**Hand-over: radio-controlled tracked flail mower**

I visited a specialist maker of bank and verge machines that sells through farm and municipal dealers. It needs a radio-controlled tracked flail mower, so that the operator can stand clear of steep, rough ground. It plans 300 machines a year.

What the machine must do:

- Climb, cross and park on 30° banks. On the level it travels at 2.5 km/h or more; on a full slope it may slow down.
- Cut at least 400 mm wide, with stubble settable from 20 to 70 mm.
- Give the cutter a steady 10 N m at about 3,000 rpm on the level, for two hours without a stop. The depots keep diesel but no petrol, and their chargers are 24 V.
- Stay within 1,250 mm long, 1,200 mm wide, 900 mm high and 300 kg, for gates, low branches and a small trailer.
- Obey the radio at 100 m. A lost signal, or a stop button on the machine, must halt travel and shut the power off.
- Start with the cutter at rest. Once disengaged at the machine, the cutter must stand still within 10 s.
- Keep hands from moving parts to ISO 13857.

It works in wet grass, mud, dust and stones, and stands outdoors in the rain. Dealers must be able to service it with hand tools, and get wearing spares over a trade counter.

The maker runs a sheet-metal and welding shop. It has no press or moulding tools, and two fitters assemble every machine.

**Design reasoning**

Places are x to the rear and z up from the ground, in mm.

**1. What a 30° bank asks of each track**

I design for 240 kg. With a tenth of the ground load allowed for rolling, the pull is 240 × 9.81 × (sin 30° + 0.1 cos 30°) = 1,381 N. A ten-tooth sprocket on a 60 mm track pitch works at a radius of 95.5 mm, so each side needs 66 N m.

A 750 W, 24 V motor gives 2.4 N m. Through 35:1 at 92 % that is 77 N m at 86 rpm, or 3.1 km/h. Its 4 N m spring brake holds 140 N m at the sprocket, where parking asks 56.

The peak of 190 N m pulls 1,990 N. With the sprocket 45 mm outside the outer bearing and the bearings 37.5 mm apart, that bearing carries 4.4 kN before track tension, against 11 kN standing. That leaves 3.0 kN at the sprocket for the tension, which has yet to be worked out. Two keys share the reversing torque.

The treads reach 474 mm from the centre line. A centred mass would have to sit 474 / tan 30° = 821 mm up to tip sideways, and the whole machine is lower than that.

**2. Diesel for the cutter, electric motors for the tracks**

Batteries alone lose. The cutter takes 3.1 kW, so two hours need 6.3 kWh. At 40 Wh/kg for lead-acid that is 157 kg, over half the mass limit. Driving the tracks mechanically would need a radio-controlled, reversing, variable drive on each side.

So a 4 kW diesel drives the rotor and a 1,500 W generator, and two 12 V, 32 Ah batteries smooth the track load. Of the engine's 12.7 N m, the level takes about 1.3 for the tracks and 10 for the rotor. On a full slope the generator takes 5.6 and leaves the rotor 7, so the machine mows more slowly there.

**3. The rotor sits between the tracks**

A rotor ahead of the tracks could cut their full width. But the track's front is at x = −444 and the knives sweep 347 mm, so with the switches at the rear (x = 518) the machine would be 1,309 mm long before it had a hood. Between hull sides 620 mm apart, the knives cut 488 mm. The price is that the tracks, 958 mm over all, roll grass that is cut on the next pass.

**4. Engine, countershaft and rotor swing as one**

If only the rotor moved, its distance from the countershaft would change from 273 to 218 mm over the height range, and no belt allows that. So the hood, engine bed and both shafts form one frame on two 16 mm pins at the bulkhead. It swings from −2.45° to +5.7°, which puts the knife tips 9 to 79 mm above ground. Two M10 eye screws set the height, and an M12 bolt on each side clamps it. Shims of 1 to 5 mm take up the difference between the two weldments.

**5. Twelve pairs of loose knives**

Hinged knives fold back from stones. One weighs about 0.177 kg with its centre 108 mm out, so at 3,600 rpm it pulls 0.177 × 0.108 × 377² = 2.7 kN. The pairs are set round the 65 × 5 tube in an order that cancels forces and couples, and small welded weights finish the balance. Knives are C45, hardened and ground on both edges, so one piece serves either hand.

**6. Paired belts, and a clutch that is also the brake**

All stages run 1:1 on 90 mm pulleys. At a radius of 44 mm, 10 N m is a belt pull of about 230 N. With a service factor of 1.3 the rotor stage needs 4.1 kW. I estimate 5.2 kW for two narrow 3V belts, to be confirmed with the belt supplier.

A hand lever pulls a Bowden wire. It first lifts a phenolic shoe out of the rotor pulley's groove, then draws the idler on through a spring, so the belts stay tight as they bed in. When the lever is released, a second spring reverses both.

**7. Running gear that suits the track's guide lugs**

The lugs reach 26 mm from the track's middle. Road wheels have two rims that start at 30 mm, and the idler is a 9.53 mm disc between the lugs. Turned from solid, a road wheel would start as a 10 kg slug, and there are 1,800 a year. Sand-cast grey iron needs only a pattern and cores. Every wheel runs on two sealed 6204 bearings.

**8. Leads cross near the pivot**

The bulkhead grommets lie 126 mm from the pivot, so the frame moves only about 18 mm there over its whole range. Each motor has separate phase, Hall and brake plugs. The stop button, or a stop relay in the fail-safe receiver in series with it, drops the contactor, the spring brakes and the fuel valve. The antenna sits outside the steel box.

**9. How it is made**

- Hull, frame, guards and box: S235 sheet from 1.52 to 9.53 mm, laser cut, folded, welded in jigs and powder coated. This needs no press tools.
- Shafts, hubs, pulleys and spacers: turned. The rotor's journals are ground after welding.
- Sprockets: C45 plate, cut and hardened.
- Rubber flap and rings: die cut.
- Bought: engine, generator, gearmotors, tracks, belts, bearings, batteries, switchgear, fasteners.

**10. Order of assembly and service**

1. Weld and coat the hull, cutter frame and box; weld, grind and balance the rotor.
2. Fit wheels, gearmotors, sprockets and tracks.
3. Pin the knives, lift the rotor into the cheeks' slots and bolt on its bearings.
4. Add countershaft, generator, engine, clutch and belts.
5. Lower the frame into the hull, then pin, shim and clamp it.
6. Fit the clutch guard, batteries, fan, deck and box, and wire them.
7. Fit lever and cable; test the stop circuit and rotor brake.

The batteries are reached by undoing two bolts. The rotor belts come off through a gap in the left hull side, but the left track must come off first.

**11. Check against the brief**

- 30° bank: drive and parking torque met (77 against 66 N m, 140 against 56). Grip, fore-and-aft balance and the engine's lubrication at that angle: to be tested. To climb on wet grass, grip must reach tan 30° + 0.1 for rolling = 0.68, or the treads must be deeper. The engine swings with the cutter by up to 5.7°, so its maker must allow 30° of tilt sideways and 36° fore and aft, or another engine is needed.
- Speed: met, 3.1 km/h on the level. About 2.2 km/h on a full slope, to be tested.
- Cutting width: met, 488 mm.
- Stubble: met, 9 to 79 mm.
- Cutter torque: not shown. Rotor and tracks take 11.3 of the engine's 12.7 N m; belt losses, controls and battery charging still have to fit into the other 1.4. Belt grip is the weak spot: bedded-in belts may slip at 11 to 16 N m, to be tested. If they slip at work, the link spring must be stronger.
- Two hours: to be tested. The tank measures 3.6 litres outside; at about 1.3 litres an hour it should last some 2.5 hours.
- Depot supplies: met, with diesel fuel and a 24 V charging socket.
- Size: met. 1,105 mm long at the lowest cut, 1,025 wide over the idler nuts, 802 high at the highest cut.
- Mass: met, 240 kg before the missing guards. They may add 40 kg before a full slope asks more than the motors' 77 N m (240 × 77 / 66 = 280 kg).
- Radio at 100 m: to be tested.
- Stop button: met for travel and fuel. Lost signal: to be tested, since it rests on the receiver's fail-safe. The control board's software could hang with the fuel valve open, so the fail-safe opens a 5 A relay in the receiver, in series with the stop button. Brakes, contactor and valve draw 2.4 A through it. The rotor brake works only from the lever, so after a remote stop the flails run down with the engine. That run-down must be timed; if it passes 10 s, the stop circuit must release the clutch lever too.
- Start with the cutter at rest: met. The electric starter's lead runs through a switch that the brake arm presses. A recoil starter would bypass it, so the engine comes without one, with a fixed air screen instead; a flat battery has to be charged first.
- Cutter still within 10 s: estimated at 6 s, to be tested.
- ISO 13857: missed. The cutter is open at the front, and so are the tracks' outer sides. The front of the engine belts, the generator belt's underside, the pulley shield's rear and inboard side, and the belt slot's underside and lower front stay open too. A front guard must let grass in but keep hands out; whether the 145 mm of spare length is enough has to be worked out. Sheet guards must close the belt openings, and the tracks' sides down to the ground run; whether mud and wet grass still get out there has to be tested.
- Rain: to be tested. A gutter protects the box, and the tub has floor drains.
- Mud, dust and wet grass: to be tested. If they clog the tub's 4 mm air slots or the engine's air screen, those need a larger area.
- Service: met with hand tools for belts, knives and batteries. Trade-counter spares: met for belts and bearings, missed for knives, sprockets and brake shoes, which only the maker supplies. The rotor must take knives from a trade catalogue, with lugs, pins and balance worked out anew. Would it do if dealers stocked the other two? Tracks are bought, but the supplier has yet to say whether trade counters hold this size.
- Two fitters, 300 machines a year: not shown. Their hours per machine have to be worked out.

The model that follows doesn't have the missing guards or the catalogue knives yet. The guards, the run-down, the spares, the torque budget, the engine's tilt, the track tension and the fitters' hours hold up its release.

design.py (build123d, millimetres) builds the pieces and their assembly, and ends with product, the parts list, where each made piece names the folder of its shop programs. Its other words: bodies: what moves as one, the first standing still; joins: how the copies of a body hold; joints: a tree, each at 0 in the pose drawn; stops: copies that meet at the end of a range; loops: pins that close a linkage; couples: gears, screws, belts and cables; followers: pushed along until they touch; springs: their two ends; cables: drawn only; order: each copy with the way it comes from, and how far; show: about six seconds of the product at work; bends: pressed aside as the other moves; yearly: how many are made in a year; spec: the ratings, loads, sizes and flows of such a product; drives: what moves each axis. Part 1 of 5:

FILE: design.py
"""Radio-controlled tracked flail mower: a diesel drives rotor and generator, two gearmotors drive the tracks.

x runs to the rear, z up, and the machine's left is -y. A size ending in _Y is a distance from the centre line
unless it is negative. Side plates are drawn in x and z as they stand; round pieces lie along their own z.
"""
import functools
import math

from build123d import *


LEFT, RIGHT = SIDES = (-1, 1)
UP, DOWN, FORE, AFT = (0, 0, 1), (0, 0, -1), (-1, 0, 0), (1, 0, 0)
BASED = (Align.CENTER, Align.CENTER, Align.MIN)
HUNG = (Align.CENTER, Align.CENTER, Align.MAX)

# Sheet gauges, and the inside radius that each is folded to
THIN, COVER, PANEL, WALL, PLATE, ARM_T, THICK = 1.52, 1.9, 2.66, 3.42, 4.76, 6.35, 9.53  # nearest stock gauges
BEND_R = {COVER: 2, PANEL: 3, WALL: 4, PLATE: 5}
EDGE = 0.5  # chamfer on turned edges
# The cut edges of the large plates are brushed to a break of 0.3 before folding and coating, and are drawn square

# Fasteners
HEX = {5: (8, 3.5, 4.7, 6.2), 6: (10, 4, 5.2, 7), 8: (13, 5.3, 6.8, 9.2), 10: (16, 6.4, 8.4, 11.4), 12: (18, 7.5, 10.8, 14.4), 20: (30, 12.5, 18, 24)}  # flats, head, nut, lock nut
WASHER = {5: (5.3, 10, 1), 6: (6.4, 12, 1.6), 8: (8.4, 16, 1.6), 10: (10.5, 20, 2), 12: (13, 24, 2.5), 16: (17, 30, 3)}  # ISO 7089: bore, outside, thickness
LARGE_WASHER, FLANGE_WASHER, SLOT_WASHER, SPRING_WASHER = (8.4, 24, 2), (10.5, 40, 3), (17, 42, 3), (5.3, 15, 1)
CLEAR = {3: 3.2, 4: 4.5, 5: 5.5, 6: 6.6, 8: 9, 10: 11, 12: 13, 20: 20.5}
PITCH = {5: 0.8, 6: 1, 8: 1.25, 10: 1.5, 12: 1.75, 20: 2.5, 22: 1.5}
CLINCH = {4: (5.4, 7.9, 2), 6: (8.7, 11, 4)}  # shank, body, height
WELD_NUT = (10.5, 0.9, 14, 6.5)  # DIN 929 M8: pilot, its length, flats, height
STANDOFF_D, STANDOFF_H = 4.2, 10
END_WASHER_D, END_WASHER_T = 34, 6
SHAFT_D, KEY_W, KEY_H, KEY_DEPTH, KEYWAY_TOP = 25, 8, 7, 4, 15.8  # DIN 6885 A 8 x 7 on every keyed shaft
KEY_FLOOR = SHAFT_D / 2 - KEY_DEPTH
THIN_NUTS = {12: 6}

# Hull
HULL_FRONT, HULL_REAR, HULL_FOOT, HULL_TOP = -468, 472, 168, 400
HULL_Y, FLANGE_Y, NOSE_Y, NOTCH_X = 310, 402, 373, -447
SKIN_Y = HULL_Y + WALL
DOUBLER_REAR = -270
FLANGE_HOLES_Y, FLANGE_HOLES_X = 382, (-418, -196, 104, 173, 294, 361)
SHORT_SLOTS = ((-307, 281), (-307, 368))
BULKHEAD_X = 182
FLOOR_Z = HULL_FOOT + PANEL
CROSS_TUBE, CROSS_WALL, CROSS_TOP, CROSS_X = 40, 3, 140, (-75, 300)
GUSSET_X, GEARBOX_GUSSET_X = -172, 283
FAN_Z, FAN_SIDE, FAN_DEEP, FAN_SCREWS, FAN_BORE, FAN_HUB = 290, 120, 38, 105, 115.6, 54  # it draws air along the motors and blows it out at the back
AIR_SLOT, AIR_STEP, AIR_ROWS, INLET_Y, INLET_L = 4, 8, 13, 235, 100  # slots that no fingertip enters, ISO 13857

# Track 150 x 60 x 36 and its wheels
TRACK_Y, TRACK_W, TRACK_PITCH, TRACK_LINKS = 404, 150, 60, 36
CARCASS, TREAD, CORD = 14, 12, 7.5  # band, lug, and depth of the cords under the running face
GUIDE_H, GUIDE_Y = 25, 17
WHEEL_D, WHEEL_X = 130, (-143, 107, 357)
WHEEL_Z = TREAD + CARCASS + WHEEL_D / 2
RIM_IN, RIM_OUT, WEB_OUT, RIM_BORE = 30, 48, 40, 116  # the webs are as thick as the cast rims, which they feed
IDLER_D, IDLER_X, IDLER_Z, IDLER_SLIDE = 190, -323, 127, 50
HUB_D, HUB_HALF = 60, 49
WHEEL_BEARING, BEARING_AT = (20, 28.6, 47, 14), 30  # 6204: bore, inner ring, outside, width
SEAT_FIT = 0.02  # N7: the outer rings turn, so they sit tight
WHEEL_SEAT = WHEEL_BEARING[2] - SEAT_FIT
WHEEL_CIRCLIP = (49.5, 1.85, 1.75, 4.4, 7.3)  # DIN 472 for a 47 bore: groove, its width, thickness, back, gap
CIRCLIP_D, CIRCLIP_SLOT = WHEEL_CIRCLIP[:2]
CIRCLIP_AT, BEARING_END = BEARING_AT - CIRCLIP_SLOT, BEARING_AT + WHEEL_BEARING[3]  # each bearing is pressed home against its circlip
SPROCKET_X, SPROCKET_Z, TEETH, ROOT_R, TIP_R, SPROCKET_TURN = 392, 252, 10, 88, 107, 27
SPROCKET_PCD, PILOT_D, SPROCKET_FLANGE_D, SPROCKET_FLANGE_T, SPROCKET_BOSS_D = 80, 44, 104, 12, 50
SPROCKET_FACE_Y = TRACK_Y - THICK / 2
SPROCKET_HUB_Y, SPROCKET_HUB_L = 374, 30

# Track beams
BEAM_FRONT, BEAM_REAR, BEAM_HEEL, BEAM_FOOT, BEAM_Y = -372, 420, 376, 65, 470
BEAM_INNER_Y = 2 * TRACK_Y - BEAM_Y
BEAM_GAP = BEAM_Y - PLATE - TRACK_Y  # from the track's middle to either wall
IDLER_WINDOW_X, SPROCKET_WINDOW_X, WINDOW_W = -183, 295, 24
AXLE_D, AXLE_HEAD, AXLE_THREAD = 20, (27, 9), 28  # its head, flats and height, lies inboard
SPACER_D, SPACER_BORE, SPACER_PILOT_D, WHEEL_PLAY = 26, 20.5, 46, 0.2  # the axle nut draws the beam's outer wall in by the play
IDLER_SLEEVE_D, IDLER_SLOT_W, IDLER_PLAY = 24, 24.5, 0.3
TENSION_EYE_D, TENSION_EYE_L, TENSION_OFFSET, TENSION_LUG_X, TENSION_ROD_L = 32, 18, 11, -244, 102
ROD_D, ROD_SOCKET = 10, 3
IDLER_EXTRA = TENSION_EYE_L + IDLER_PLAY
WHEEL_AXLE_L = BEAM_Y + HEX[AXLE_D][3] - BEAM_INNER_Y
IDLER_AXLE_L = WHEEL_AXLE_L + 2 * IDLER_EXTRA

# Gearmotor, 24 V 750 W, 35:1
GEARBOX_FRONT, GEARBOX_REAR, GEARBOX_HALF, GEARBOX_DEEP = -101, 44, 52, 56
GEARBOX_BOLTS = [(x, z) for x in (-89, 28) for z in (-36, 36)]
MOTOR_OFFSET, MOTOR_D = -40, 96
MOTOR_FRONT, MOTOR_BACK, MOTOR_END = -55, -185, -232
PHASE_PLUG, MOTOR_PLUG, NOSE_L, SOCKET_L = (26, 20, 22), (16, 10, 12), 6, 8  # plugs: body, its length, nose
MOTOR_SOCKETS = ((-28, PHASE_PLUG), (0, MOTOR_PLUG), (22, MOTOR_PLUG))  # phases, brake, Hall sensors
FIRST_STAGE, SECOND_STAGE = 10, 3.5

# Cutter frame: hood, countershaft and engine swing together about one pivot
PIVOT = (140, 235)
LOWEST, HIGHEST = -2.45, 5.7
CHEEK_Y = 248
CHEEK_OUT = CHEEK_Y + PLATE
HOOD = ((-576, 327), (-566, 345), (-502, 319), (-424, 394), (-290, 394), (-168, 282), (-168, 170))
HOOD_HOLES, CHEEK_HOLES = ((-346, -188), (-304, -188)), ((-509, 206), (-509, 156))
RUBBER, FLAP_HALF, FLAP_FOOT, FLAP_STUD_Z, FLAP_STUD_STEP, FLAP_STUDS, FLAP_HEM = 5, CHEEK_Y - 2, 35, 184, 110, 5, 13
FLAP_X, FLAP_CORNER = HOOD[-1][0] + PANEL / 2, 4
FLAP_SKIRT = 45  # only so much of the flap hangs below its strip, too little to reach the knives
PIVOT_PIN, PIVOT_BOSS_D, PIVOT_BOSS_L = (16, 60, 25, 4.5, 4, 54), 36, 37  # pin: d, length, head, its height, cross hole, its place
PIVOT_Y = CHEEK_Y + PLATE / 2
FORK_GAP = PIVOT_BOSS_L + 2
BED_FRONT, BED_REAR, BED_TOP, BED_FOOT = -141, 109, 285, 240
HEIGHT_X, HEIGHT_Z, HEIGHT_STUDS = -430, 303, 88
HEIGHT_SLOT_W, HEIGHT_SLOT_LOW = 18.6, -5
HEIGHT_BOSS_D, SPIGOT_D, SPIGOT_L = 32, 18, 8
SLEEVE_D, SLEEVE_L, HEIGHT_EYE_D, HEIGHT_EYE_L, HEIGHT_ROD_L = 16, 29, 28, 20, 126  # the sleeve is short, so its bolt clamps eye, washer, hull side and even the thinnest shim against the boss
HEIGHT_BOSS_END, HEIGHT_PLATE_SLOT = HULL_Y - SLOT_WASHER[2], (14, 10)  # shims and slots take up what two weldments stray; the left shim is 3 or more, to clear the clutch guard
HEIGHT_EYE_Y = SKIN_Y + WALL + SLOT_WASHER[2]
HEIGHT_Y = HEIGHT_EYE_Y + HEIGHT_EYE_L / 2
HEIGHT_HOLE, HEIGHT_HOLE_X = 24, HEIGHT_X + 3.5

# Flail rotor
ROTOR = (-352, 203)
TUBE_D, TUBE_WALL, TUBE_HALF = 65, 5, 236
STUB_PLUG, STUB_FLANGE, STUB_SHOULDER_D, STUB_FLOAT = 15, 5, 32, 2
CENTRE_HOLE = (4, 3.5)  # mouth and depth
WEIGHT_Y, WEIGHT_W, WEIGHT_H = 223, 16, 7  # balance weights
UCF_SIDE, UCF_BOLTS, UCF_FLANGE, UCF_RING_FROM, UCF_RING_L = 95, 70, 14, 1.7, 34.1  # UCF205
FLAILS, FLAIL_SPAN, FLAIL_R, FLAIL_FIRST, FLAIL_FOLD = 12, 421, 62, 135, 118
FLAIL_TURNS = (150, 0, 240, 30, 270, 120)  # one half of the rotor, and the other opposite: forces and couples cancel
LUG_GAP = 11
FLAIL_PIN, FLAIL_HOLE, KNIFE_HOLE = (10, 30, 18, 4, 3.2, 25.5), 10.3, 10.6
KNIFE_W, KNIFE_SHANK, KNIFE_REACH, KNIFE_FLARE, KNIFE_BEND_R = 40, 52, 109, 27, 60
KNIFE_BEVEL, KNIFE_LAND = 25, 0.8

# Belt drive: a matched pair of narrow 3V belts in each stage to the rotor, and one section A belt to the generator
CRANK, COUNTER, GENERATOR = (-15, 430), (-208, 415), (15, 205)
PULLEY_D, PULLEY_W, GROOVE_ANGLE, BELT_H = 90, 18, 36, 8
A_GROOVE, NARROW_GROOVE, GROOVE_PITCH = (13, 12), (8.9, 10), 10.3  # width and depth; the narrow ones and their pitch are 9N (3V) to ISO 5290
TWIN_W, TWIN_RECESS_D, TWIN_SCREW = 24, 44, 5  # a twin pulley's rim overhangs its hub, and the rotor bearing's inner ring
ROTOR_BELT_Y, ENGINE_BELT_Y, GENERATOR_BELT_Y = -295, -81, -63  # the middle of each stage
PAIR = (GROOVE_PITCH / 2, -GROOVE_PITCH / 2)  # from there to the inner and the outer belt
ENGINE_HUB_D, ENGINE_HUB_L = 50, 16
SHAFT_END_Y, CRANK_END_Y = TWIN_W / 2 - ROTOR_BELT_Y, TWIN_W / 2 - ENGINE_BELT_Y
COUNTER_L = ENGINE_BELT_Y - ROTOR_BELT_Y + TWIN_W
COUNTER_FACES_Y, COUNTER_BOLTS, COUNTER_HOLE = (-112, -229), 76, 60  # the brackets' inner faces, with bolts and opening for SBPFL205 units
BELT_SLIDE = (10, 14)  # engine and generator slide in to take their belt, and out to tighten it
BELT_GAP_R, BELT_GAP_REAR, BELT_GAP_Y = 55, -296, 326  # with the cutter lowered, the rotor belts come off through this gap
SHOE_GAP_R = 8  # the brake shoe lies inside the belt and comes off first, its screw through this corner of the gap
KEEPER_D, KEEPER_GAP, KEEPER_AT, KEEPER_END_Y, SHELF_DROP = 8, 3, 32, 306, 8  # two pins and a shelf lift the slack belts out of their driving grooves
ENGINE_FEET = [(x, y) for x in (-85, 85) for y in (15, 105)]
GENERATOR_FACE_Y, GENERATOR_BOLTS = -86, 76
GENERATOR_BRACKET_W, GENERATOR_GUSSET_GAP = 156, 136  # a beam gusset on either side of the generator braces its bracket to the bed

# Clutch and brake. The wire swings the brake arm, which lifts its shoe and then pulls the roller on through the link spring:
# 100 N on the pair's slack side, and 65 N once the belts have bedded in by 6 mm. Let go, the clutch spring pulls the roller off and,
# through the link, presses the shoe into the rotor pulley with 65 N, which stops the flails in 6 s.
CLUTCH_PIVOT, CLUTCH_IDLER, CLUTCH_SPRING = (-352, 290), (-326, 375), (-341, 331)
CLUTCH_ON, CLUTCH_SWING, ARM_Y, ARM_W, ARM_SPIGOT, BUSH_D = 29, 36, 274, 34, 12, 16  # on with a new belt, and with a worn one
BUSH_PLAY, ARM_PLAY = 0.7, 0.4  # end play of the lever, whose plate strays by 0.4 as rolled, and of the arms' turned hubs
ARM_EYE_D, ARM_HUB_D, ARM_HUB_L, ARM_PILOT_D, ARM_PILOT_L = 38, 30, 14, 26, 2  # the washer lies in the arm's eye, so its bolt clears the slack belts
BRAKE_PIVOT, BRAKE_Y, BRAKE_W, BRAKE_ANGLE, BRAKE_CABLE_R, BRAKE_LINK_R, BRAKE_SWING = (-278, 194), 275, 24, 52, 93, 150, 23.5
SHOE_D, SHOE_HUB_D, SHOE_ANGLE, LINK_D, LINK_WIRE = 36, 16, 58, 18.5, 3.4
TAIL_ANGLE, TAIL_R, TAIL_W, TAIL_GAP = -80, 36, 18, 14  # the brake arm's tail presses the start switch
START_SWITCH_D, START_SWITCH_ENDS, PLUNGER_D, PLUNGER_TRAVEL = 12, (-9, 15, 45), 6, 4  # nose, shoulder and back, from the lug
ROLLER_D, ROLLER_W, ROLLER_SEAT, ROLLER_BEARING = 60, 22, 14.5, (12, 18.4, 32, 10)  # 6201
ROLLER_CIRCLIP = (33.7, 1.3, 1.2, 3.2, 6.6)  # DIN 472 for a 32 bore
ROLLER_Y = -ROTOR_BELT_Y - ROLLER_W / 2 - EDGE
ROLLER_RING_Y = ROLLER_Y + ROLLER_SEAT - ROLLER_BEARING[3]
SPRING_ANCHOR, POST_D, POST_L, POST_SPIGOT, SPRING_D, SPRING_WIRE = (-412, 386), 9, 16, 6, 13, 1.8
POST_GROOVE_D, POST_GROOVE_W, POST_CAP, HOOK_ARC = 6, 5.6, 2.6, 240  # the groove takes two hooks, side by side
SPRING_Y, LINK_Y = (CHEEK_OUT + ARM_Y - LINK_WIRE) / 2, (CHEEK_OUT + ARM_Y + SPRING_WIRE) / 2
SPRING_L = math.dist(SPRING_ANCHOR, CLUTCH_SPRING) + POST_GROOVE_D + SPRING_WIRE  # to the middle of each hook's wire, behind its post
CABLE_LUG, CABLE_LUG_ANGLE, CABLE_Y, WIRE_HOLE = (-174, 213), -48, BRAKE_Y + ARM_T / 2, 3

# Clutch lever: its plate turns on a bush, and its rod rocks outward in the plate's fork, against a spring, to leave a notch
LEVER, LEVER_Y, LEVER_LEAN, LEVER_ON, LEVER_SWING, LEVER_ROCK, NOTCH_DEEP = (330, 430), 388, 27, 50, 52, 11, 10
LEVER_W, LEVER_TOP, LEVER_CABLE, LEVER_ROD_FROM, LEVER_ROD_L, LEVER_L, GRIP_L = 32, 62, (-12, 42), 15, 205, 230, 62
LEVER_PIN, LEVER_PIN_Z, LEVER_SPRING, LEVER_SPRING_Z = (4, 30), 22, (15, 1.8, 17), 42  # spring: outside, wire, fitted length
LEVER_ROD_OFFSET = (ROD_D - THICK) / 2  # the rod lies flush with the plate's inner face
GATE_FRONT, GATE_REAR, GATE_Y, GATE_EDGE_Y, GATE_TOP = 273, 385, 355, 413, 508
LEVER_COLLAR, LEVER_BUSH_END = LEVER_Y - (THICK + BUSH_PLAY) / 2 - GATE_Y - WALL, LEVER_Y + (THICK + BUSH_PLAY) / 2
ANCHOR_X, ANCHOR_Z, ANCHOR_W, ANCHOR_BEND_R = 147, 448, 34, 7
CLIP_W, CLIP_T, CLIP_WALL, CLIP_END, CLIP_HOLE = 12, 1.8, 2.3, 6, 5.3  # P-clips
SHEATH_CLIP, LOOM_CLIP = (5, 11.5), (12, 13.5)  # the bundle, and from its middle to the bolt
SHEATH_CLIPS, LOOM_CLIPS = ((-118, 205), (-118, -195)), ((-75, -26), (70, -26))  # their bolts in the engine bed

# Guards
GUARD_Y, GUARD_TOP, GUARD_EDGE_Y, GUARD_BOLTS_X, GUARD_BOLTS_Y = -148, 514, -68, (-100, 68), -166
STAY_X, STAY_Y = COUNTER[0] + COUNTER_BOLTS / 2, -88
SHIELD_FRONT, SHIELD_KNEE, SHIELD_CREST, SHIELD_REAR, SHIELD_TOP, SHIELD_DEPTH = -284, 438, -220, -138, 499, 48
SHIELD_BOLTS_X, SHIELD_BOLTS_Y = (-238, -179), 333
SHIELD_NOSE, SHIELD_LIP, SHIELD_LIP_W = 15, 17, 40  # the nose begins so far up the slope, with a lip that sweeps the clutch guard's tongue
# The clutch guard rides on the cutter frame and shuts the slot between cheek and hull side: a leg, a roof, an arch over the roller,
# and a tongue that rises inside the pulley shield
CLUTCH_GUARD = ((-458, 328), (-458, 362), (-426, 394), (-368, 394), (-346, 408.5), (-312, 408.5), (-277, 388.5), (-250.5, 447))
CLUTCH_GUARD_Y, CLUTCH_GUARD_W, WING_REAR, WING_FOOT = 253.5, 54, -226, 340  # its wing shuts the tongue's inboard side
SKIRT_Y, SKIRT_REAR = CLUTCH_GUARD_Y + CLUTCH_GUARD_W, (-300, -270)  # its skirt shuts the outboard side as the frame rises
GUARD_LUG_X, GUARD_LUG_Z = -386, 344  # the lugs under its roof and behind its leg

# Deck, rear box and what they hide
DECK_Z, DECK_HALF, DECK_SKIRT, DECK_BOLTS_Y, DECK_BOLTS_Z = HULL_TOP + 2, HULL_Y - 1, 378, 243, 388
DECK_TOP = DECK_Z + COVER
BOX_FOOT, BOX_FRONT, BOX_CREST, BOX_TOP, BOX_KNEE, BOX_BOLTS_X, LID_SLOPE = 305, 329, 396, 527, 462, 318, 39
DECK_SEAM, DECK_RAIL = 310, (296, 336, 16)  # the battery cover ends under the box's foot, on a rail: front, rear, depth
BOX_BACK = HULL_REAR + 2 * COVER
HINGE_D, HINGE_L, LID_OPEN = 10, 50, 190
HINGES = ((-245, LEFT), (0, LEFT), (245, RIGHT))  # y, and the side of the pin half: one is turned round, so the lid is captive
MAGNET_D, MAGNET_T, MAGNET_Y, MAGNET_TAB_L = 20, 3, -100, 30
HINGE = (BOX_CREST, BOX_TOP + HINGE_D / 2)
GUTTER_FRONT, GUTTER_REAR, GUTTER_FLOOR, GUTTER_LIP, DRAIN_X, DRAIN_D = 384, 408, 505, 514, 401, 6  # under the lid's hinge line
VENT_L, VENT_W, VENT_STEP, VENT_X, VENT_Z = 27, 3, (32, 7), 399, 421
BATTERY, BATTERY_X, BATTERY_GAP, BATTERY_POST, POST_H, TERMINAL_D = (77, 267, 170), 232, 9, (26, 112), 12, 14  # 12 V 32 Ah
FUSE_SIDE, FUSE_H, FUSE_FOOT, FUSE_REACH = 22, 12, 3, 36  # an MRBF fuse on its holder
BATTERY_Z = FLOOR_Z + COVER
CLAMP_BAR, CLAMP_BAR_L, CLAMP_X = (25, 10, 1.5), 580, 222  # lower than the posts, and well ahead of them
CLAMP_BOLTS_Y = (-BATTERY[1] - BATTERY_GAP, 0, BATTERY[1] + BATTERY_GAP)
REGULATOR, REGULATOR_BOLTS = (400, 0), 104
DRIVER, DRIVER_SCREWS = (388, -205), (80, 176)
BOARD, BOARD_SIZE, BOARD_HOLES, BOARD_T = (378, 52), (80, 100), (70, 90), 1.6
BOARD_Z = DECK_Z + STANDOFF_H
BOARD_PLUGS = {"left brake": (-22, -42), "right brake": (-7, -42), "fuel valve": (8, -42), "starter": (23, -42), "supply": (24, 42),
               "contactor": (-18, 42),
               "stop loop": (32, -6), "receiver": (33, 20), "driver": (-33, 12)}  # from the board's middle
RAIL, RAIL_L, RAIL_SCREWS = (402, 185), 130, 104
RECEIVER = (446, 85)
DECK_GROMMETS, DECK_GROMMET_D = ((372, -50), (397, 278)), 48
BULKHEAD_GROMMETS_Y, BULKHEAD_GROMMET_Z, BULKHEAD_GROMMET_D = (-170, -40), 354, 40
BULKHEAD_LEADS = (((0, 9, 11),), ((8, 8, 8), (-7, 8, 8), (0, -1, 4)))  # in each grommet: y, z and diameter
BOX_GROMMET, BOX_GROMMET_D, VALVE_LEAD_D = (290, 420), 12, 5
CHARGE_Y, CHARGE_Z = -105, 362
STOP_Y, KEY_SWITCH_Y, ANTENNA_Y, SWITCH_Z, SWITCH_HOLE = -30, 30, 85, 434, 22.3


# ---------------------------------------------------------------- sketches and places

def outline(*corners, on=Plane.XZ):
    """A flat face through corners (u, v) or (u, v, radius)."""
    points, edges, ends = [Vector(*c[:2]) for c in corners], [], []
    for k, (corner, here) in enumerate(zip(corners, points)):
        back, ahead = (points[k - 1] - here).normalized(), (points[(k + 1) % len(points)] - here).normalized()
        radius, half = (corner[2] if len(corner) > 2 else 0), math.acos(max(-1, min(1, back.dot(ahead)))) / 2
        ends.append((here + back * (radius / math.tan(half)), here + ahead * (radius / math.tan(half))))
        if radius:
            edges.append(Edge.make_three_point_arc(ends[-1][0], here + (back + ahead).normalized() * (radius / math.sin(half) - radius), ends[-1][1]))
    edges += [Edge.make_line(a[1], b[0]) for a, b in zip(ends, ends[1:] + ends[:1]) if (a[1] - b[0]).length > 1e-6]
    face = Face(Wire.combine(edges)[0])
    return on * (face if face.normal_at().Z > 0 else -face)


def folded(line, t, on, radius=None):
    """The section of a folded sheet, t thick about its middle line."""
    points = [Vector(*p) for p in line]
    ways = [(b - a).normalized() for a, b in zip(points, points[1:])]
    faces = []
    for side in SIDES:
        corners = []
        for here, a, b in zip(points, ways[:1] + ways, ways + ways[-1:]):
            across, turn = Vector(-a.Y - b.Y, a.X + b.X) / (1 + a.dot(b)), a.cross(b).Z * side
            spot = here + across * (side * t / 2)
            corners.append((spot.X, spot.Y, 0 if abs(turn) < 1e-9 else (radius or BEND_R[t]) + t * (turn < 0)))
        faces.append(corners)
    return outline(*faces[0], *reversed(faces[1]), on=on)


def chamfered(profile):
    """A turned profile of (diameter, z) or (diameter, z, chamfer), with its chamfers written out."""
    points = []
    for k, (d, z, *size) in enumerate(profile):
        for near in (profile[k - 1], profile[(k + 1) % len(profile)]) if size else ():
            way = Vector((near[0] - d) / 2, near[1] - z).normalized() * size[0]
            points.append((d + 2 * way.X, z + way.Y))
        points += [] if size else [(d, z)]
    return points


def half_section(profile):
    """The sketch that is revolved about z."""
    return outline(*[(d / 2, z) for d, z in chamfered(profile)])


def ring(bore, outside, length, edge=EDGE):
    """The profile of a plain sleeve."""
    return [(bore, 0, edge), (outside, 0, edge), (outside, length, edge), (bore, length, edge)]


def loop(wheels, grow=0):
    """The line of a belt round wheels (x, z, radius), anticlockwise as seen from the left; a negative radius runs on its back."""
    leaves = [math.atan2(b[1] - a[1], b[0] - a[0]) - math.acos((a[2] - b[2]) / math.dist(a[:2], b[:2]))
              for a, b in zip(wheels, wheels[1:] + wheels[:1])]
    spot = lambda w, a: Vector(w[0] + (w[2] + grow) * math.cos(a), 0, w[1] + (w[2] + grow) * math.sin(a))
    edges = []
    for k, wheel in enumerate(wheels):
        wrap = (leaves[k] - leaves[k - 1]) % math.copysign(math.tau, wheel[2])
        edges.append(Edge.make_three_point_arc(*(spot(wheel, leaves[k - 1] + wrap * f) for f in (0, 0.5, 1))))
        edges.append(Edge.make_line(spot(wheel, leaves[k]), spot(wheels[(k + 1) % len(wheels)], leaves[k])))
    return edges


def swung(point, angle, about=PIVOT):
    """Where a point (x, z) goes when it turns clockwise, as seen from the left."""
    x, z, a = point[0] - about[0], point[1] - about[1], math.radians(angle)
    return about[0] + x * math.cos(a) + z * math.sin(a), about[1] - x * math.sin(a) + z * math.cos(a)


def polar(about, reach, angle):
    """The point so far from another, at an angle from the first axis toward the second."""
    return about[0] + reach * math.cos(math.radians(angle)), about[1] + reach * math.sin(math.radians(angle))


def at(point, y):
    """A point (x, z) in the plane y."""
    return [point[0], y, point[1]]


def facing(point, way, turn=0):
    """A place whose z points along way."""
    way = Vector(way).normalized()
    across = Vector(0, 1, 0) if abs(way.X) > 1e-9 else Vector(1, 0, 0)
    return Location(Plane(point, x_dir=(across - way * way.dot(across)).normalized(), z_dir=way)) * Location((0, 0, 0), (0, 0, turn))


def outward(side, point, y, turn=0):
    return facing(at(point, side * y), (0, side, 0), -side * turn)


def inward(side, point, y):
    return facing(at(point, side * y), (0, -side, 0))


def standing(side, y, t, point=(0, 0)):
    """The place of a side plate whose inner face is y from the centre line."""
    return Location(at(point, side * y + t * (side > 0)))


def across_side(side, x, y, z, t):
    """The place of a rib that stands out from a side, with its front face at x."""
    return Location((x + t * (side < 0), side * y, z), (0, 0, 90 * side))


def grid(centre, size):
    return [(centre[0] + u * size[0] / 2, centre[1] + v * size[1] / 2) for u in SIDES for v in SIDES]


def side_plane(y):
    return Plane.XZ.offset(-y)


# ---------------------------------------------------------------- hull

def height_slots():
    """The arc that guides the cutter frame, its row of index holes, and two short slots."""
    top = HIGHEST - math.degrees((HEIGHT_SLOT_W - SLEEVE_D) / 2 / math.dist(PIVOT, (HEIGHT_X, HEIGHT_Z)))
    with BuildSketch(Plane.XZ) as slots:
        SlotArc(Edge.make_three_point_arc(*(swung((HEIGHT_X, HEIGHT_Z), a) for a in (HEIGHT_SLOT_LOW, 0, top))), HEIGHT_SLOT_W)
        with Locations(*[swung((HEIGHT_X - 22, HEIGHT_Z), -1.6 * k) for k in range(5)]):
            Circle(4)
        with Locations(*SHORT_SLOTS):
            SlotOverall(20, 9)
    return slots.sketch


def belt_gap():
    """It lies behind the left track, and lets the brake shoe's screw out and the rotor belt off its pulley."""
    x, z = swung(ROTOR, LOWEST)
    mouth, pulley, screw = (x, z - BELT_GAP_R, BELT_GAP_R), (x, z, BELT_GAP_R), (*swung(BRAKE_SHOE, LOWEST), SHOE_GAP_R)
    return Face(Wire(loop([mouth, pulley, screw, pulley])))


@functools.cache
def plain_hull_side():
    line = ((-HULL_Y - WALL / 2, HULL_FOOT), (-HULL_Y - WALL / 2, HULL_TOP - WALL / 2), (-FLANGE_Y, HULL_TOP - WALL / 2))
    with BuildPart() as side:
        extrude(folded(line, WALL, Plane.YZ.offset(HULL_FRONT)), HULL_REAR - HULL_FRONT)
        fillet(side.edges().filter_by(Axis.Y).group_by(Axis.Z)[0].sort_by(Axis.X)[0], 12)
        with BuildSketch(Plane.XY.offset(HULL_TOP)):
            with Locations((NOTCH_X, -NOSE_Y)):
                Rectangle(50, 50, align=(Align.MAX, Align.MAX))
            with Locations(*[(x, -FLANGE_HOLES_Y) for x in FLANGE_HOLES_X]):
                SlotOverall(14, CLEAR[8], rotation=90)
            with Locations(*[(x, -SHIELD_BOLTS_Y) for x in SHIELD_BOLTS_X]):
                Circle(CLEAR[6] / 2)
            with Locations((HEIGHT_HOLE_X, -HEIGHT_Y)):  # the height screw wanders fore and aft in this hole
                Circle(HEIGHT_HOLE / 2)
        extrude(amount=-WALL, mode=Mode.SUBTRACT)
        extrude(height_slots(), FLANGE_Y, mode=Mode.SUBTRACT)
        with BuildSketch(Plane.XZ):
            with Locations((SPROCKET_X, SPROCKET_Z)):
                with Locations((MOTOR_OFFSET, 0)):
                    Circle(MOTOR_D / 2 + 0.4)
                with Locations(*GEARBOX_BOLTS):
                    Circle(WELD_NUT[0] / 2 + 0.1)
        extrude(amount=FLANGE_Y, mode=Mode.SUBTRACT)
    return side.part


def make_left_hull_side():
    with BuildPart() as side:
        add(plain_hull_side())
        extrude(belt_gap(), FLANGE_Y, mode=Mode.SUBTRACT)
    return side.part


def make_right_hull_side():
    with BuildPart() as side:
        mirror(plain_hull_side(), Plane.XZ)
    return side.part


def make_right_doubler():
    front, foot, top = HULL_FRONT + PLATE + 1, HULL_FOOT + 5, HULL_TOP - 12
    with BuildPart() as doubler:
        extrude(outline((front, foot, 8), (DOUBLER_REAR, foot), (DOUBLER_REAR, top), (front, top)), WALL)
        extrude(height_slots(), WALL, mode=Mode.SUBTRACT)
    return doubler.part


def make_left_doubler():
    with BuildPart() as doubler:
        add(make_right_doubler())
        extrude(belt_gap(), WALL, mode=Mode.SUBTRACT)
    return doubler.part


def make_nose_gusset():
    reach, drop, relief = NOSE_Y - SKIN_Y, 124, 6
    with BuildPart() as gusset:
        extrude(outline((0, -relief), (0, -drop), (10, -drop, 4), (reach, -5, 2), (reach, 0), (relief, 0)), PLATE)
    return gusset.part


def beam_outline(top):
    return outline((BEAM_FRONT, top), (BEAM_FRONT, BEAM_FOOT, 25), (BEAM_HEEL, BEAM_FOOT, 16), (BEAM_REAR, HULL_FOOT - 12), (BEAM_REAR, top))


def axle_holes():
    """Three holes, and the idler's open slot."""
    with BuildSketch(Plane.XZ) as holes:
        with Locations(*[(x, WHEEL_Z) for x in WHEEL_X]):
            Circle(CLEAR[20] / 2)
        SlotCenterPoint((BEAM_FRONT, IDLER_Z), (IDLER_X + IDLER_SLIDE - (IDLER_SLOT_W - IDLER_SLEEVE_D) / 2, IDLER_Z), IDLER_SLOT_W)
    return holes.sketch


@functools.cache
def plain_beam():
    line = ((-HULL_Y, HULL_FOOT - PLATE / 2), (PLATE / 2 - BEAM_Y, HULL_FOOT - PLATE / 2), (PLATE / 2 - BEAM_Y, BEAM_FOOT))
    with BuildPart() as beam:
        extrude(folded(line, PLATE, Plane.YZ.offset(BEAM_FRONT)), BEAM_REAR - BEAM_FRONT)
        extrude(beam_outline(HULL_TOP), BEAM_Y + 1, mode=Mode.INTERSECT)
        extrude(axle_holes(), BEAM_Y + 1, mode=Mode.SUBTRACT)
        with BuildSketch(Plane.XY.offset(HULL_FOOT)):  # windows for idler and sprocket
            with Locations((IDLER_WINDOW_X, -TRACK_Y)):
                RectangleRounded(200, WINDOW_W, 3, align=(Align.MAX, Align.CENTER))
            with Locations((SPROCKET_WINDOW_X, -TRACK_Y)):
                RectangleRounded(200, WINDOW_W, 3, align=(Align.MIN, Align.CENTER))
        extrude(amount=-PLATE, mode=Mode.SUBTRACT)
    return beam.part


def make_left_beam():
    with BuildPart() as beam:
        add(plain_beam())
        with BuildSketch(Plane.XY.offset(HULL_FOOT)):  # the gap for the rotor belt
            with Locations((BELT_GAP_REAR, -BELT_GAP_Y)):
                RectangleRounded(200, 40, 5, align=(Align.MAX, Align.MIN))
        extrude(amount=-PLATE, mode=Mode.SUBTRACT)
    return beam.part


def make_right_beam():
    with BuildPart() as beam:
        mirror(plain_beam(), Plane.XZ)
    return beam.part


def make_beam_wall():
    with BuildPart() as wall:
        extrude(beam_outline(HULL_FOOT - PLATE), PLATE)
        extrude(axle_holes(), PLATE, mode=Mode.SUBTRACT)
    return wall.part


def make_beam_gusset():
    with BuildPart() as gusset:
        extrude(outline((0, 0), (126, 0), (126, 5, 2), (14, 60, 4), (0, 60)), PLATE)
    return gusset.part


def make_gearbox_gusset():
    with BuildPart() as gusset:
        extrude(outline((0, 0), (78, 0), (78, 5, 2), (38, 42, 10), (38, 136, 6), (0, 136)), PLATE)
    return gusset.part


def make_tension_lug():
    with BuildPart() as lug:
        extrude(outline((0, -40), (26, -40, 3), (26, 16, 12), (0, 16)), PLATE)
        with Locations(facing((TENSION_OFFSET + IDLER_PLAY, 0, 0), (0, 1, 0))):
            Hole(CLEAR[10] / 2)
    return lug.part


def make_cross_tube():
    with BuildPart() as tube:
        with BuildSketch(Plane.XZ):
            RectangleRounded(CROSS_TUBE, CROSS_TUBE, 2 * CROSS_WALL)
            RectangleRounded(CROSS_TUBE - 2 * CROSS_WALL, CROSS_TUBE - 2 * CROSS_WALL, CROSS_WALL, mode=Mode.SUBTRACT)
        extrude(amount=BEAM_INNER_Y, both=True)
    return tube.part


def make_tub():
    front, rear, floor = BULKHEAD_X + PANEL / 2, HULL_REAR - PANEL / 2, HULL_FOOT + PANEL / 2
    with BuildPart() as tub:
        extrude(folded(((front, HULL_TOP), (front, floor), (rear, floor), (rear, HULL_TOP)), PANEL, Plane.XZ), HULL_Y, both=True)
        with BuildSketch(Plane.YZ.offset(BULKHEAD_X)):
            with Locations(*[(side * DECK_BOLTS_Y, DECK_BOLTS_Z) for side in SIDES]):
                Circle(CLINCH[6][0] / 2)
        extrude(amount=HULL_REAR - BULKHEAD_X, mode=Mode.SUBTRACT)
        with BuildSketch(Plane.YZ.offset(BULKHEAD_X)):
            with Locations(*[(y, BULKHEAD_GROMMET_Z) for y in BULKHEAD_GROMMETS_Y]):
                Circle(BULKHEAD_GROMMET_D / 2)
            with Locations((CHARGE_Y, CHARGE_Z)):
                Circle(SWITCH_HOLE / 2)
        extrude(amount=PANEL, mode=Mode.SUBTRACT)
        with BuildSketch(Plane.YZ.offset(HULL_REAR)):  # the fan's grille and screws, and an air inlet behind each motor
            for row in range(AIR_ROWS):
                rise = AIR_STEP * (row - (AIR_ROWS - 1) / 2)
                with Locations((0, FAN_Z + rise)):
                    SlotOverall(2 * math.floor(math.sqrt((FAN_BORE / 2) ** 2 - rise ** 2)), AIR_SLOT)
                    with GridLocations(2 * INLET_Y, 0, 2, 1):
                        SlotOverall(INLET_L, AIR_SLOT)
            with Locations(*grid((0, FAN_Z), (FAN_SCREWS, FAN_SCREWS))):
                Circle(3)
        extrude(amount=-PANEL, mode=Mode.SUBTRACT)
        with BuildSketch(Plane.XY.offset(HULL_FOOT)):  # battery clamp, regulator and two drains
            with Locations(*[(CLAMP_X, y) for y in CLAMP_BOLTS_Y]):
                Circle(CLEAR[8] / 2)
            with Locations(*[(REGULATOR[0], REGULATOR[1] + side * REGULATOR_BOLTS / 2) for side in SIDES]):
                Circle(CLINCH[6][0] / 2)
            with Locations(*[(HULL_REAR - 30, side * (HULL_Y - 30)) for side in SIDES]):
                Circle(4)
        extrude(amount=PANEL, mode=Mode.SUBTRACT)
    return tub.part


def make_deck_rail():
    front, rear, top, foot = DECK_RAIL[0] + PANEL / 2, DECK_RAIL[1] - PANEL / 2, DECK_Z - PANEL / 2, DECK_Z - DECK_RAIL[2]
    with BuildPart() as rail:
        extrude(folded(((front, foot), (front, top), (rear, top), (rear, foot)), PANEL, Plane.XZ), HULL_Y, both=True)
        with Locations(*[(BOX_BOLTS_X, side * DECK_BOLTS_Y, DECK_Z) for side in SIDES]):
            Hole(CLINCH[6][0] / 2)
    return rail.part


def make_battery_tray():
    half = BATTERY[0] / 2 + BEND_R[COVER] + COVER / 2
    with BuildPart() as tray:
        extrude(folded(((-half, 22), (-half, COVER / 2), (half, COVER / 2), (half, 22)), COVER, Plane.XZ), CLAMP_BOLTS_Y[-1] + 13, both=True)
        with Locations(*[(CLAMP_X - BATTERY_X, y, COVER) for y in CLAMP_BOLTS_Y]):
            Hole(CLEAR[8] / 2)
    return tray.part


def make_clamp_bar():
    wide, high, wall = CLAMP_BAR
    with BuildPart() as bar:
        with BuildSketch(Plane.XZ):
            RectangleRounded(wide, high, 2 * wall)
            RectangleRounded(wide - 2 * wall, high - 2 * wall, wall, mode=Mode.SUBTRACT)
        extrude(amount=CLAMP_BAR_L / 2, both=True)
        with Locations(*[(0, y, high / 2) for y in CLAMP_BOLTS_Y]):
            Hole(CLEAR[8] / 2)
    return bar.part


def make_pivot_lug():
    reach = BULKHEAD_X - PIVOT[0]
    with BuildPart() as lug:
        extrude(outline((reach, -45), (reach, 45), (-22, 14, 18), (-22, -14, 18)), PLATE)
        with Locations(facing((0, 0, 0), (0, 1, 0))):
            Hole(PIVOT_PIN[0] / 2 + 0.15)
    return lug.part


# ---------------------------------------------------------------- running gear

def wheel_bore():
    """One bore for both 6204 bearings, with a DIN 472 groove behind each; from +z to -z."""
    end = [(WHEEL_SEAT + 2 * EDGE, HUB_HALF), (WHEEL_SEAT, HUB_HALF - EDGE), (WHEEL_SEAT, CIRCLIP_AT + CIRCLIP_SLOT),
           (CIRCLIP_D, CIRCLIP_AT + CIRCLIP_SLOT), (CIRCLIP_D, CIRCLIP_AT), (WHEEL_SEAT, CIRCLIP_AT)]
    return end + [(d, -z) for d, z in reversed(end)]


def wheel_casting(stock=0):
    """The road wheel's half section in to the bore, with stock on the faces that are turned."""
    hub, rim, end, face = HUB_D / 2, RIM_BORE / 2, HUB_HALF + stock, RIM_OUT + stock
    half = [(hub + 1, RIM_IN - 1, 4), (WHEEL_D / 2 + 1.25 * stock, RIM_IN), (WHEEL_D / 2 + stock, face), (rim + stock / 20, face),
            (rim - 0.55, WEB_OUT, 3),
            (hub + 0.6, WEB_OUT, 3), (hub - stock / 20, end), (WHEEL_BEARING[2] / 2 - 3, end)]
    return outline(*half, *[(r, -z, *radius) for r, z, *radius in reversed(half)])


def make_road_wheel():
    with BuildPart() as wheel:
        revolve(wheel_casting(), Axis.Z)
        treads = wheel.edges().filter_by(GeomType.CIRCLE).filter_by(lambda e: e.radius > WHEEL_D / 2 - 0.1 and abs(e.center().Z) > WEB_OUT)
        chamfer(treads, 1)
        revolve(half_section([(0, -HUB_HALF), (0, HUB_HALF), *wheel_bore()]), Axis.Z, mode=Mode.SUBTRACT)
    return wheel.part


IDLER_HUB = [(HUB_D, -HUB_HALF, 1), (HUB_D, THICK / 2), (HUB_D + 3, THICK / 2), (HUB_D + 3, HUB_HALF, 1), *wheel_bore()]


def make_idler_hub():
    with BuildPart() as hub:
        revolve(half_section(IDLER_HUB), Axis.Z)
    return hub.part


def make_idler_disc():
    with BuildPart() as disc:
        with BuildSketch() as windows:
            Circle(IDLER_D / 2 - 32)
            Circle(HUB_D / 2 + 11, mode=Mode.SUBTRACT)
            with PolarLocations(IDLER_D / 4, 6, start_angle=30):
                Rectangle(IDLER_D / 2, 16, mode=Mode.SUBTRACT)
            fillet(windows.vertices(), 4)
        Cylinder(IDLER_D / 2, THICK)
        Hole(HUB_D / 2 + 0.15)
        extrude(windows.sketch, THICK, both=True, mode=Mode.SUBTRACT)
    return disc.part


def axle(length):
    """z = 0 is under its head."""
    with BuildPart() as pin:
        with Locations((0, 0, -AXLE_HEAD[1])):
            add(hexagon(*AXLE_HEAD))
        revolve(half_section([(0, 0), (AXLE_D, 0), (AXLE_D, length, 1.5), (0, length)]), Axis.Z)
    return pin.part


def make_wheel_axle():
    return axle(WHEEL_AXLE_L)


def make_idler_axle():
    return axle(IDLER_AXLE_L)


BEARING_SPACER = ring(SPACER_BORE, SPACER_D, 2 * BEARING_AT, 0.3)
WALL_SPACER_L = BEAM_GAP - BEARING_END - WHEEL_PLAY
WALL_SPACER = [(SPACER_BORE, 0, 0.3), (SPACER_D, 0, 0.3), (SPACER_D, 1), (SPACER_PILOT_D, 1, EDGE), (SPACER_PILOT_D, HUB_HALF - BEARING_END, EDGE),
               (SPACER_D + 2, HUB_HALF - BEARING_END), (SPACER_D + 2, WALL_SPACER_L, 1.5), (SPACER_BORE, WALL_SPACER_L, 0.3)]
IDLER_SLEEVE = ring(SPACER_BORE, IDLER_SLEEVE_D, BEAM_GAP - BEARING_END + PLATE + IDLER_PLAY, 0.3)
CENTRING_RING = (SPACER_D - 1, SPACER_PILOT_D - 1)


def make_bearing_spacer():
    with BuildPart() as spacer:
        revolve(half_section(BEARING_SPACER), Axis.Z)
    return spacer.part


def make_centring_ring():
    with BuildPart() as rubber:  # stretched over the bearing spacer, it keeps that in line for the axle
        Cylinder(CENTRING_RING[1] / 2, RUBBER, align=BASED)
        Hole(CENTRING_RING[0] / 2)
    return rubber.part


def make_wall_spacer():
    with BuildPart() as spacer:  # its collar pilots it in the hub, and keeps grass off the seal
        revolve(half_section(WALL_SPACER), Axis.Z)
    return spacer.part


def make_idler_sleeve():
    with BuildPart() as sleeve:  # slides in the beam's slot
        revolve(half_section(IDLER_SLEEVE), Axis.Z)
    return sleeve.part


TENSION_EYE = ring(CLEAR[20], TENSION_EYE_D, TENSION_EYE_L)
HEIGHT_EYE = ring(SLEEVE_D + 0.2, HEIGHT_EYE_D, HEIGHT_EYE_L)

def screw_eye(profile, socket_z):
    """A turned eye with a socket at +x, where its rod is welded."""
    with BuildPart() as eye:
        revolve(half_section(profile), Axis.Z)
        with Locations(facing((profile[1][0] / 2 - ROD_SOCKET, 0, socket_z), AFT)):
            Cylinder(ROD_D / 2 + 0.1, 2 * ROD_SOCKET, align=BASED, mode=Mode.SUBTRACT)
    return eye.part


def make_tension_eye():
    return screw_eye(TENSION_EYE, TENSION_OFFSET)


def make_height_eye():
    return screw_eye(HEIGHT_EYE, HEIGHT_EYE_L / 2)


def plain_rod(length, d=ROD_D):
    with BuildPart() as rod:
        Cylinder(d / 2, length, align=BASED)
        chamfer(rod.edges().filter_by(GeomType.CIRCLE), EDGE)
    return rod.part


def make_tension_rod():
    return plain_rod(TENSION_ROD_L)


def make_height_rod():
    return plain_rod(HEIGHT_ROD_L)


def make_sprocket():
    with BuildPart() as sprocket:
        with BuildSketch() as plate:
            Circle(ROOT_R)
            with PolarLocations(0, TEETH):
                add(outline((ROOT_R - 6, -14), (TIP_R, -5.5, 6), (TIP_R, 5.5, 6), (ROOT_R - 6, 14), on=Plane.XY))
            fillet(plate.vertices().filter_by(lambda v: abs(math.hypot(v.X, v.Y) - ROOT_R) < 0.01), 8)
            Circle(PILOT_D / 2 + 0.15, mode=Mode.SUBTRACT)
            with PolarLocations(SPROCKET_PCD / 2, 4):
                Circle(CLEAR[10] / 2, mode=Mode.SUBTRACT)
        extrude(amount=THICK)
        with BuildSketch() as windows:
            Circle(72)
            Circle(55, mode=Mode.SUBTRACT)
            with PolarLocations(ROOT_R / 2, 5, start_angle=-10):
                Rectangle(ROOT_R, 35, mode=Mode.SUBTRACT)
            fillet(windows.vertices(), 3)
        extrude(amount=THICK, mode=Mode.SUBTRACT)
    return sprocket.part


HUB_FACE, HUB_KEYS = SPROCKET_FACE_Y - SPROCKET_HUB_Y, (0, 180)  # two keys share the reversing torque
SPROCKET_HUB = [(SHAFT_D, 0, EDGE), (SPROCKET_BOSS_D, 0, 1), (SPROCKET_BOSS_D, HUB_FACE - SPROCKET_FLANGE_T),
                (SPROCKET_FLANGE_D, HUB_FACE - SPROCKET_FLANGE_T, EDGE),
                (SPROCKET_FLANGE_D, HUB_FACE, EDGE), (PILOT_D, HUB_FACE), (PILOT_D, SPROCKET_HUB_L, EDGE), (SHAFT_D, SPROCKET_HUB_L, EDGE)]


def hub_keyway():
    """The sketch of a DIN 6885 keyway in a 25 bore, toward +x."""
    return outline((0, -KEY_W / 2), (KEYWAY_TOP, -KEY_W / 2), (KEYWAY_TOP, KEY_W / 2), (0, KEY_W / 2), on=Plane.XY)


def shaft_keyway(z_from, z_to):
    """The sketch of a round-ended keyway on its floor, in a 25 shaft along z."""
    with BuildSketch(Plane.YZ.offset(KEY_FLOOR)) as keyway:
        with Locations((0, (z_from + z_to) / 2)):
            SlotOverall(abs(z_to - z_from), KEY_W, rotation=90)
    return keyway.sketch


END_WASHER = ring(10.5, END_WASHER_D, END_WASHER_T)


def make_end_washer():
    with BuildPart() as washer:  # thick enough to bridge a 25 bore
        revolve(half_section(END_WASHER), Axis.Z)
    return washer.part


def make_sprocket_hub():
    with BuildPart() as hub:
        revolve(half_section(SPROCKET_HUB), Axis.Z)
        for turn in HUB_KEYS:
            extrude(hub_keyway().rotate(Axis.Z, turn), SPROCKET_HUB_L, mode=Mode.SUBTRACT)
        with PolarLocations(SPROCKET_PCD / 2, 4):
            Hole(10 / 2)  # tapped M10
    return hub.part


TRACK_WHEELS = [(WHEEL_X[-1], WHEEL_Z, WHEEL_D / 2), (SPROCKET_X, SPROCKET_Z, ROOT_R), (IDLER_X, IDLER_Z, IDLER_D / 2),
                (WHEEL_X[0], WHEEL_Z, WHEEL_D / 2)]


def track_stations(shift):
    """A place on the running face for each link, x along the track and z outward."""
    cords = Wire(loop(TRACK_WHEELS, CORD))
    for k in range(TRACK_LINKS):
        spot, way = cords @ ((k + shift) / TRACK_LINKS), cords % ((k + shift) / TRACK_LINKS)
        out = Vector(way.Z, 0, -way.X)
        yield Location(Plane(spot - out * CORD, x_dir=way, z_dir=out))


def tread_lug(grow, z):
    """The cross-shaped face of a tread lug."""
    quarter = [(6, 28), (6, 13), (12, 5)]
    half = [(u + grow, v + grow / 2) for u, v in quarter]
    half += [(u, -v) for u, v in reversed(half)]
    return outline(*half, *[(-u, v) for u, v in reversed(half)], on=Plane.XY.offset(z))


def make_track():
    with BuildPart() as link:
        loft([tread_lug(9, CARCASS - 4), tread_lug(0, CARCASS + TREAD)], ruled=True)
    with BuildPart() as guide:
        for z, size in ((2, (24, 18)), (-GUIDE_H, (7, 11))):
            with BuildSketch(Plane.XY.offset(z)):
                Rectangle(*size)
        loft(ruled=True)
    with BuildPart() as track:
        extrude(Face(Wire(loop(TRACK_WHEELS, CARCASS))), TRACK_W / 2, both=True)
        extrude(Face(Wire(loop(TRACK_WHEELS))), TRACK_W / 2, both=True, mode=Mode.SUBTRACT)
        with Locations(*track_stations(0.5)):  # windows for the sprocket's teeth
            Box(34, 14, 3 * CARCASS, mode=Mode.SUBTRACT)
        with Locations(*track_stations(0)):
            with GridLocations(0, TRACK_W - 66, 1, 2):
                add(link.part)
            with GridLocations(0, 2 * GUIDE_Y, 1, 2):
                add(guide.part)
    return track.part


# ---------------------------------------------------------------- gearmotor: z = 0 on the hull's side, the output shaft along z

OUTPUT_SHOULDER, OUTPUT_KEY_L = SPROCKET_HUB_Y - SKIN_Y, 28
OUTPUT_END = OUTPUT_SHOULDER + SPROCKET_HUB_L - 1
OUTPUT_BEARINGS, OUTPUT_BEARINGS_Z = ((30, 55, 13), (30, 62, 16)), (2, 38)  # 6006 and 6206, which bears 11 kN standing, twice the track's peak
OUTPUT_SEAL, OUTPUT_NOSE_D, OUTPUT_NOSE, GEAR_D, GEAR_Z = (30, 42, 5), 52, 59.5, 64, (15.5, 37.5)
MOTOR_BEARING, MOTOR_BEARINGS_Z = (15, 35, 11), (MOTOR_FRONT - 11, MOTOR_BACK)  # 6202
STACK_FROM, STACK_TO, STATOR_D, AIR_GAP_D = -158, -82, 88, 48
PLANET_D, PLANET_R, PLANETS_Z = 35, 22.5, (-44, -22)


def make_reducer_case():
    with BuildPart() as case:
        extrude(outline((GEARBOX_FRONT, -GEARBOX_HALF, 12), (GEARBOX_REAR, -GEARBOX_HALF, 16), (GEARBOX_REAR, GEARBOX_HALF, 16),
                        (GEARBOX_FRONT, GEARBOX_HALF, 12), on=Plane.XY), GEARBOX_DEEP)
        fillet(case.edges().group_by(Axis.Z)[-1], 3)
        with Locations((MOTOR_OFFSET, 0, 0)):  # the planetary stage's ring
            Cylinder(MOTOR_D / 2, -MOTOR_FRONT, align=HUNG)
            with Locations((0, 0, -4)):
                Cylinder(PLANET_R + PLANET_D / 2 + 0.5, -MOTOR_FRONT, align=HUNG, mode=Mode.SUBTRACT)
            with Locations((0, 0, -4)):
                Cylinder(8, GEAR_Z[1] + 4, align=BASED, mode=Mode.SUBTRACT)
        Cylinder(OUTPUT_NOSE_D / 2, OUTPUT_NOSE, align=BASED)
        with Locations((0, 0, GEAR_Z[0] - EDGE)):
            Cylinder(GEAR_D / 2 + 2, GEAR_Z[1] - GEAR_Z[0] + 2 * EDGE, align=BASED, mode=Mode.SUBTRACT)
            Cylinder(OUTPUT_SEAL[1] / 2, OUTPUT_NOSE, align=BASED, mode=Mode.SUBTRACT)
        for (_, seat, wide), z in zip(OUTPUT_BEARINGS, OUTPUT_BEARINGS_Z):
            with Locations((0, 0, z)):
                Cylinder(seat / 2, wide, align=BASED, mode=Mode.SUBTRACT)
        with Locations(*GEARBOX_BOLTS):
            Cylinder(CLEAR[8] / 2, GEARBOX_DEEP, align=BASED, mode=Mode.SUBTRACT)
    return case.part


def make_reducer_output():
    journal, start = OUTPUT_SEAL[0] - 0.06, OUTPUT_BEARINGS_Z[0] + 1
    with BuildPart() as shaft:
        revolve(half_section([(0, start), (journal, start, EDGE), (journal, GEAR_Z[0]), (GEAR_D, GEAR_Z[0], 1), (GEAR_D, GEAR_Z[1], 1),
                              (journal, GEAR_Z[1]), (journal, OUTPUT_SHOULDER), (SHAFT_D, OUTPUT_SHOULDER),
                              (SHAFT_D, OUTPUT_END, EDGE), (10, OUTPUT_END), (10, OUTPUT_END - 26), (0, OUTPUT_END - 26)]), Axis.Z)
        for turn in HUB_KEYS:
            extrude(shaft_keyway(OUTPUT_END - OUTPUT_KEY_L, OUTPUT_END + KEY_W).rotate(Axis.Z, turn), KEY_H, mode=Mode.SUBTRACT)
    return shaft.part


def make_output_seal():
    shaft, bore, wide = OUTPUT_SEAL
    with BuildPart() as seal:  # drawn free: the lip is smaller than the shaft, the coat larger than the bore
        revolve(half_section([(shaft - 1.2, 1), (shaft + 2, 0), (shaft + 4, wide - 2), (bore - 3, wide - 2), (bore - 3, 0), (bore + 0.3, 0, 0.4),
                              (bore + 0.3, wide), (shaft + 1, wide)]), Axis.Z)
    return seal.part


def make_reducer_carrier():
    with BuildPart() as carrier:  # planets, carrier and the second stage's pinion
        revolve(half_section([(0, -18), (74, -18, 1), (74, -8, 1), (15.8, -8), (15.8, GEAR_Z[1] - EDGE, EDGE), (0, GEAR_Z[1] - EDGE)]), Axis.Z)
        with Locations((0, 0, PLANETS_Z[0])):
            with PolarLocations(PLANET_R, 3):
                Cylinder(PLANET_D / 2, PLANETS_Z[1] - PLANETS_Z[0], align=BASED)
                Cylinder(5, -18 - PLANETS_Z[0], align=BASED)
    return carrier.part


def make_motor_rotor():
    journal, drum = MOTOR_BEARING[0] - 0.06, AIR_GAP_D - 1
    with BuildPart() as rotor:  # shaft with magnets, sun pinion and brake disc
        revolve(half_section([(0, MOTOR_BACK - 8), (70, MOTOR_BACK - 8), (70, MOTOR_BACK - 4), (journal, MOTOR_BACK - 4), (journal, STACK_FROM),
                              (drum, STACK_FROM), (drum, STACK_TO),
                              (journal, STACK_TO), (journal, PLANETS_Z[0] - 3), (9, PLANETS_Z[0] - 3), (9, PLANETS_Z[1]), (0, PLANETS_Z[1])]), Axis.Z)
    return rotor.part


def make_motor_stator():
    with BuildPart() as stator:
        revolve(half_section([(AIR_GAP_D, STACK_FROM), (54, STACK_FROM), (54, STACK_FROM - 10, 3), (82, STACK_FROM - 10, 3), (82, STACK_FROM),
                              (STATOR_D, STACK_FROM),
                              (STATOR_D, STACK_TO), (82, STACK_TO), (82, STACK_TO + 10, 3), (54, STACK_TO + 10, 3), (54, STACK_TO),
                              (AIR_GAP_D, STACK_TO)]), Axis.Z)
    return stator.part


def make_motor_case():
    _, seat, wide = MOTOR_BEARING
    with BuildPart() as case:
        revolve(half_section([(seat, MOTOR_BACK), (MOTOR_D, MOTOR_BACK, 1), (MOTOR_D, MOTOR_FRONT, 1), (seat, MOTOR_FRONT),
                              (seat, MOTOR_FRONT - wide),
                              (STATOR_D, MOTOR_FRONT - wide), (STATOR_D, MOTOR_BACK + wide), (seat, MOTOR_BACK + wide)]), Axis.Z)
    return case.part


def make_motor_brake():
    with BuildPart() as brake:  # spring-applied, 4 N m
        revolve(half_section([(30, MOTOR_BACK - 36), (87, MOTOR_BACK - 36, 1), (87, MOTOR_BACK), (72, MOTOR_BACK), (72, MOTOR_BACK - 8.2),
                              (30, MOTOR_BACK - 8.2)]), Axis.Z)
    return brake.part


def plug_nose(d):
    """The sketch of a plug's nose, with the flat that keys it."""
    with BuildSketch() as nose:
        Circle(d / 2)
        with Locations((0, 1)):
            Rectangle(d, d, mode=Mode.INTERSECT)
    return nose.sketch


def cable_plug(d, length, nose):
    with BuildPart() as body:  # z = 0 on its socket's mouth
        revolve(half_section([(0, -length), (d, -length, 1), (d, 0), (0, 0)]), Axis.Z)
        extrude(plug_nose(nose), NOSE_L)
    return body.part


def make_phase_plug():
    return cable_plug(*PHASE_PLUG)


def make_motor_plug():
    return cable_plug(*MOTOR_PLUG)


def make_motor_cover():
    with BuildPart() as cover:
        revolve(half_section([(0, MOTOR_END), (MOTOR_D, MOTOR_END, 3), (MOTOR_D, MOTOR_BACK, 1), (90, MOTOR_BACK), (90, MOTOR_END + 4),
                              (0, MOTOR_END + 4)]), Axis.Z)
        for x, (d, _, nose) in MOTOR_SOCKETS:
            with Locations((x, 0, MOTOR_END)):
                Cylinder(d / 2, SOCKET_L, align=HUNG)
            with BuildSketch(Plane.XY.offset(MOTOR_END - SOCKET_L)):
                with Locations((x, 0)):
                    add(plug_nose(nose))
            extrude(amount=NOSE_L + EDGE, mode=Mode.SUBTRACT)
    return cover.part


def plain_ring(bore, outside, length):
    """A sealed bearing or a sensor board inside a bought unit."""
    with BuildPart() as part:
        revolve(half_section(ring(bore, outside, length, 0.3)), Axis.Z)
    return part.part


# ---------------------------------------------------------------- cutter frame

def make_cheek():
    rest = [swung((x, CROSS_TOP), -LOWEST) for x in (CROSS_X[0] - 55, CROSS_X[0] + 55)]  # lies on the cross tube at the lowest setting
    with BuildPart() as cheek:
        extrude(outline((-495, 62, 60), (-225, 62, 30), (*rest[0], 20), (*rest[1], 20), (PIVOT[0] + 32, PIVOT[1] - 26, 28),
                        (PIVOT[0] + 32, PIVOT[1] + 26, 28), (BED_REAR + 5, BED_TOP + 5, 20), (-168, BED_TOP + 5, 10),
                        (-287, 400, 8), (-427, 400, 8), (-503, 326, 6), (-574, 355, 10), (-584, 334, 10)), PLATE)
        with BuildSketch(Plane.XZ):
            with Locations(*CHEEK_HOLES):
                Circle(CLEAR[8] / 2)
            with Locations(*grid(ROTOR, (UCF_BOLTS, UCF_BOLTS))):
                Circle(CLEAR[10] / 2)
            with Locations(CLUTCH_PIVOT, BRAKE_PIVOT):
                Circle(ARM_SPIGOT / 2 + 0.1)
            with Locations(LOWER_KEEPER):
                Circle(KEEPER_D / 2 + 0.1)
            SlotCenterPoint((ROTOR[0], 62), ROTOR, STUB_SHOULDER_D + 4)  # the rotor is lifted in here
            with Locations(PIVOT):
                Circle(PIVOT_BOSS_D / 2 + 0.15)
            with Locations(SPRING_ANCHOR):
                Circle(POST_SPIGOT / 2 + 0.1)
        extrude(amount=PLATE, mode=Mode.SUBTRACT)
    return cheek.part
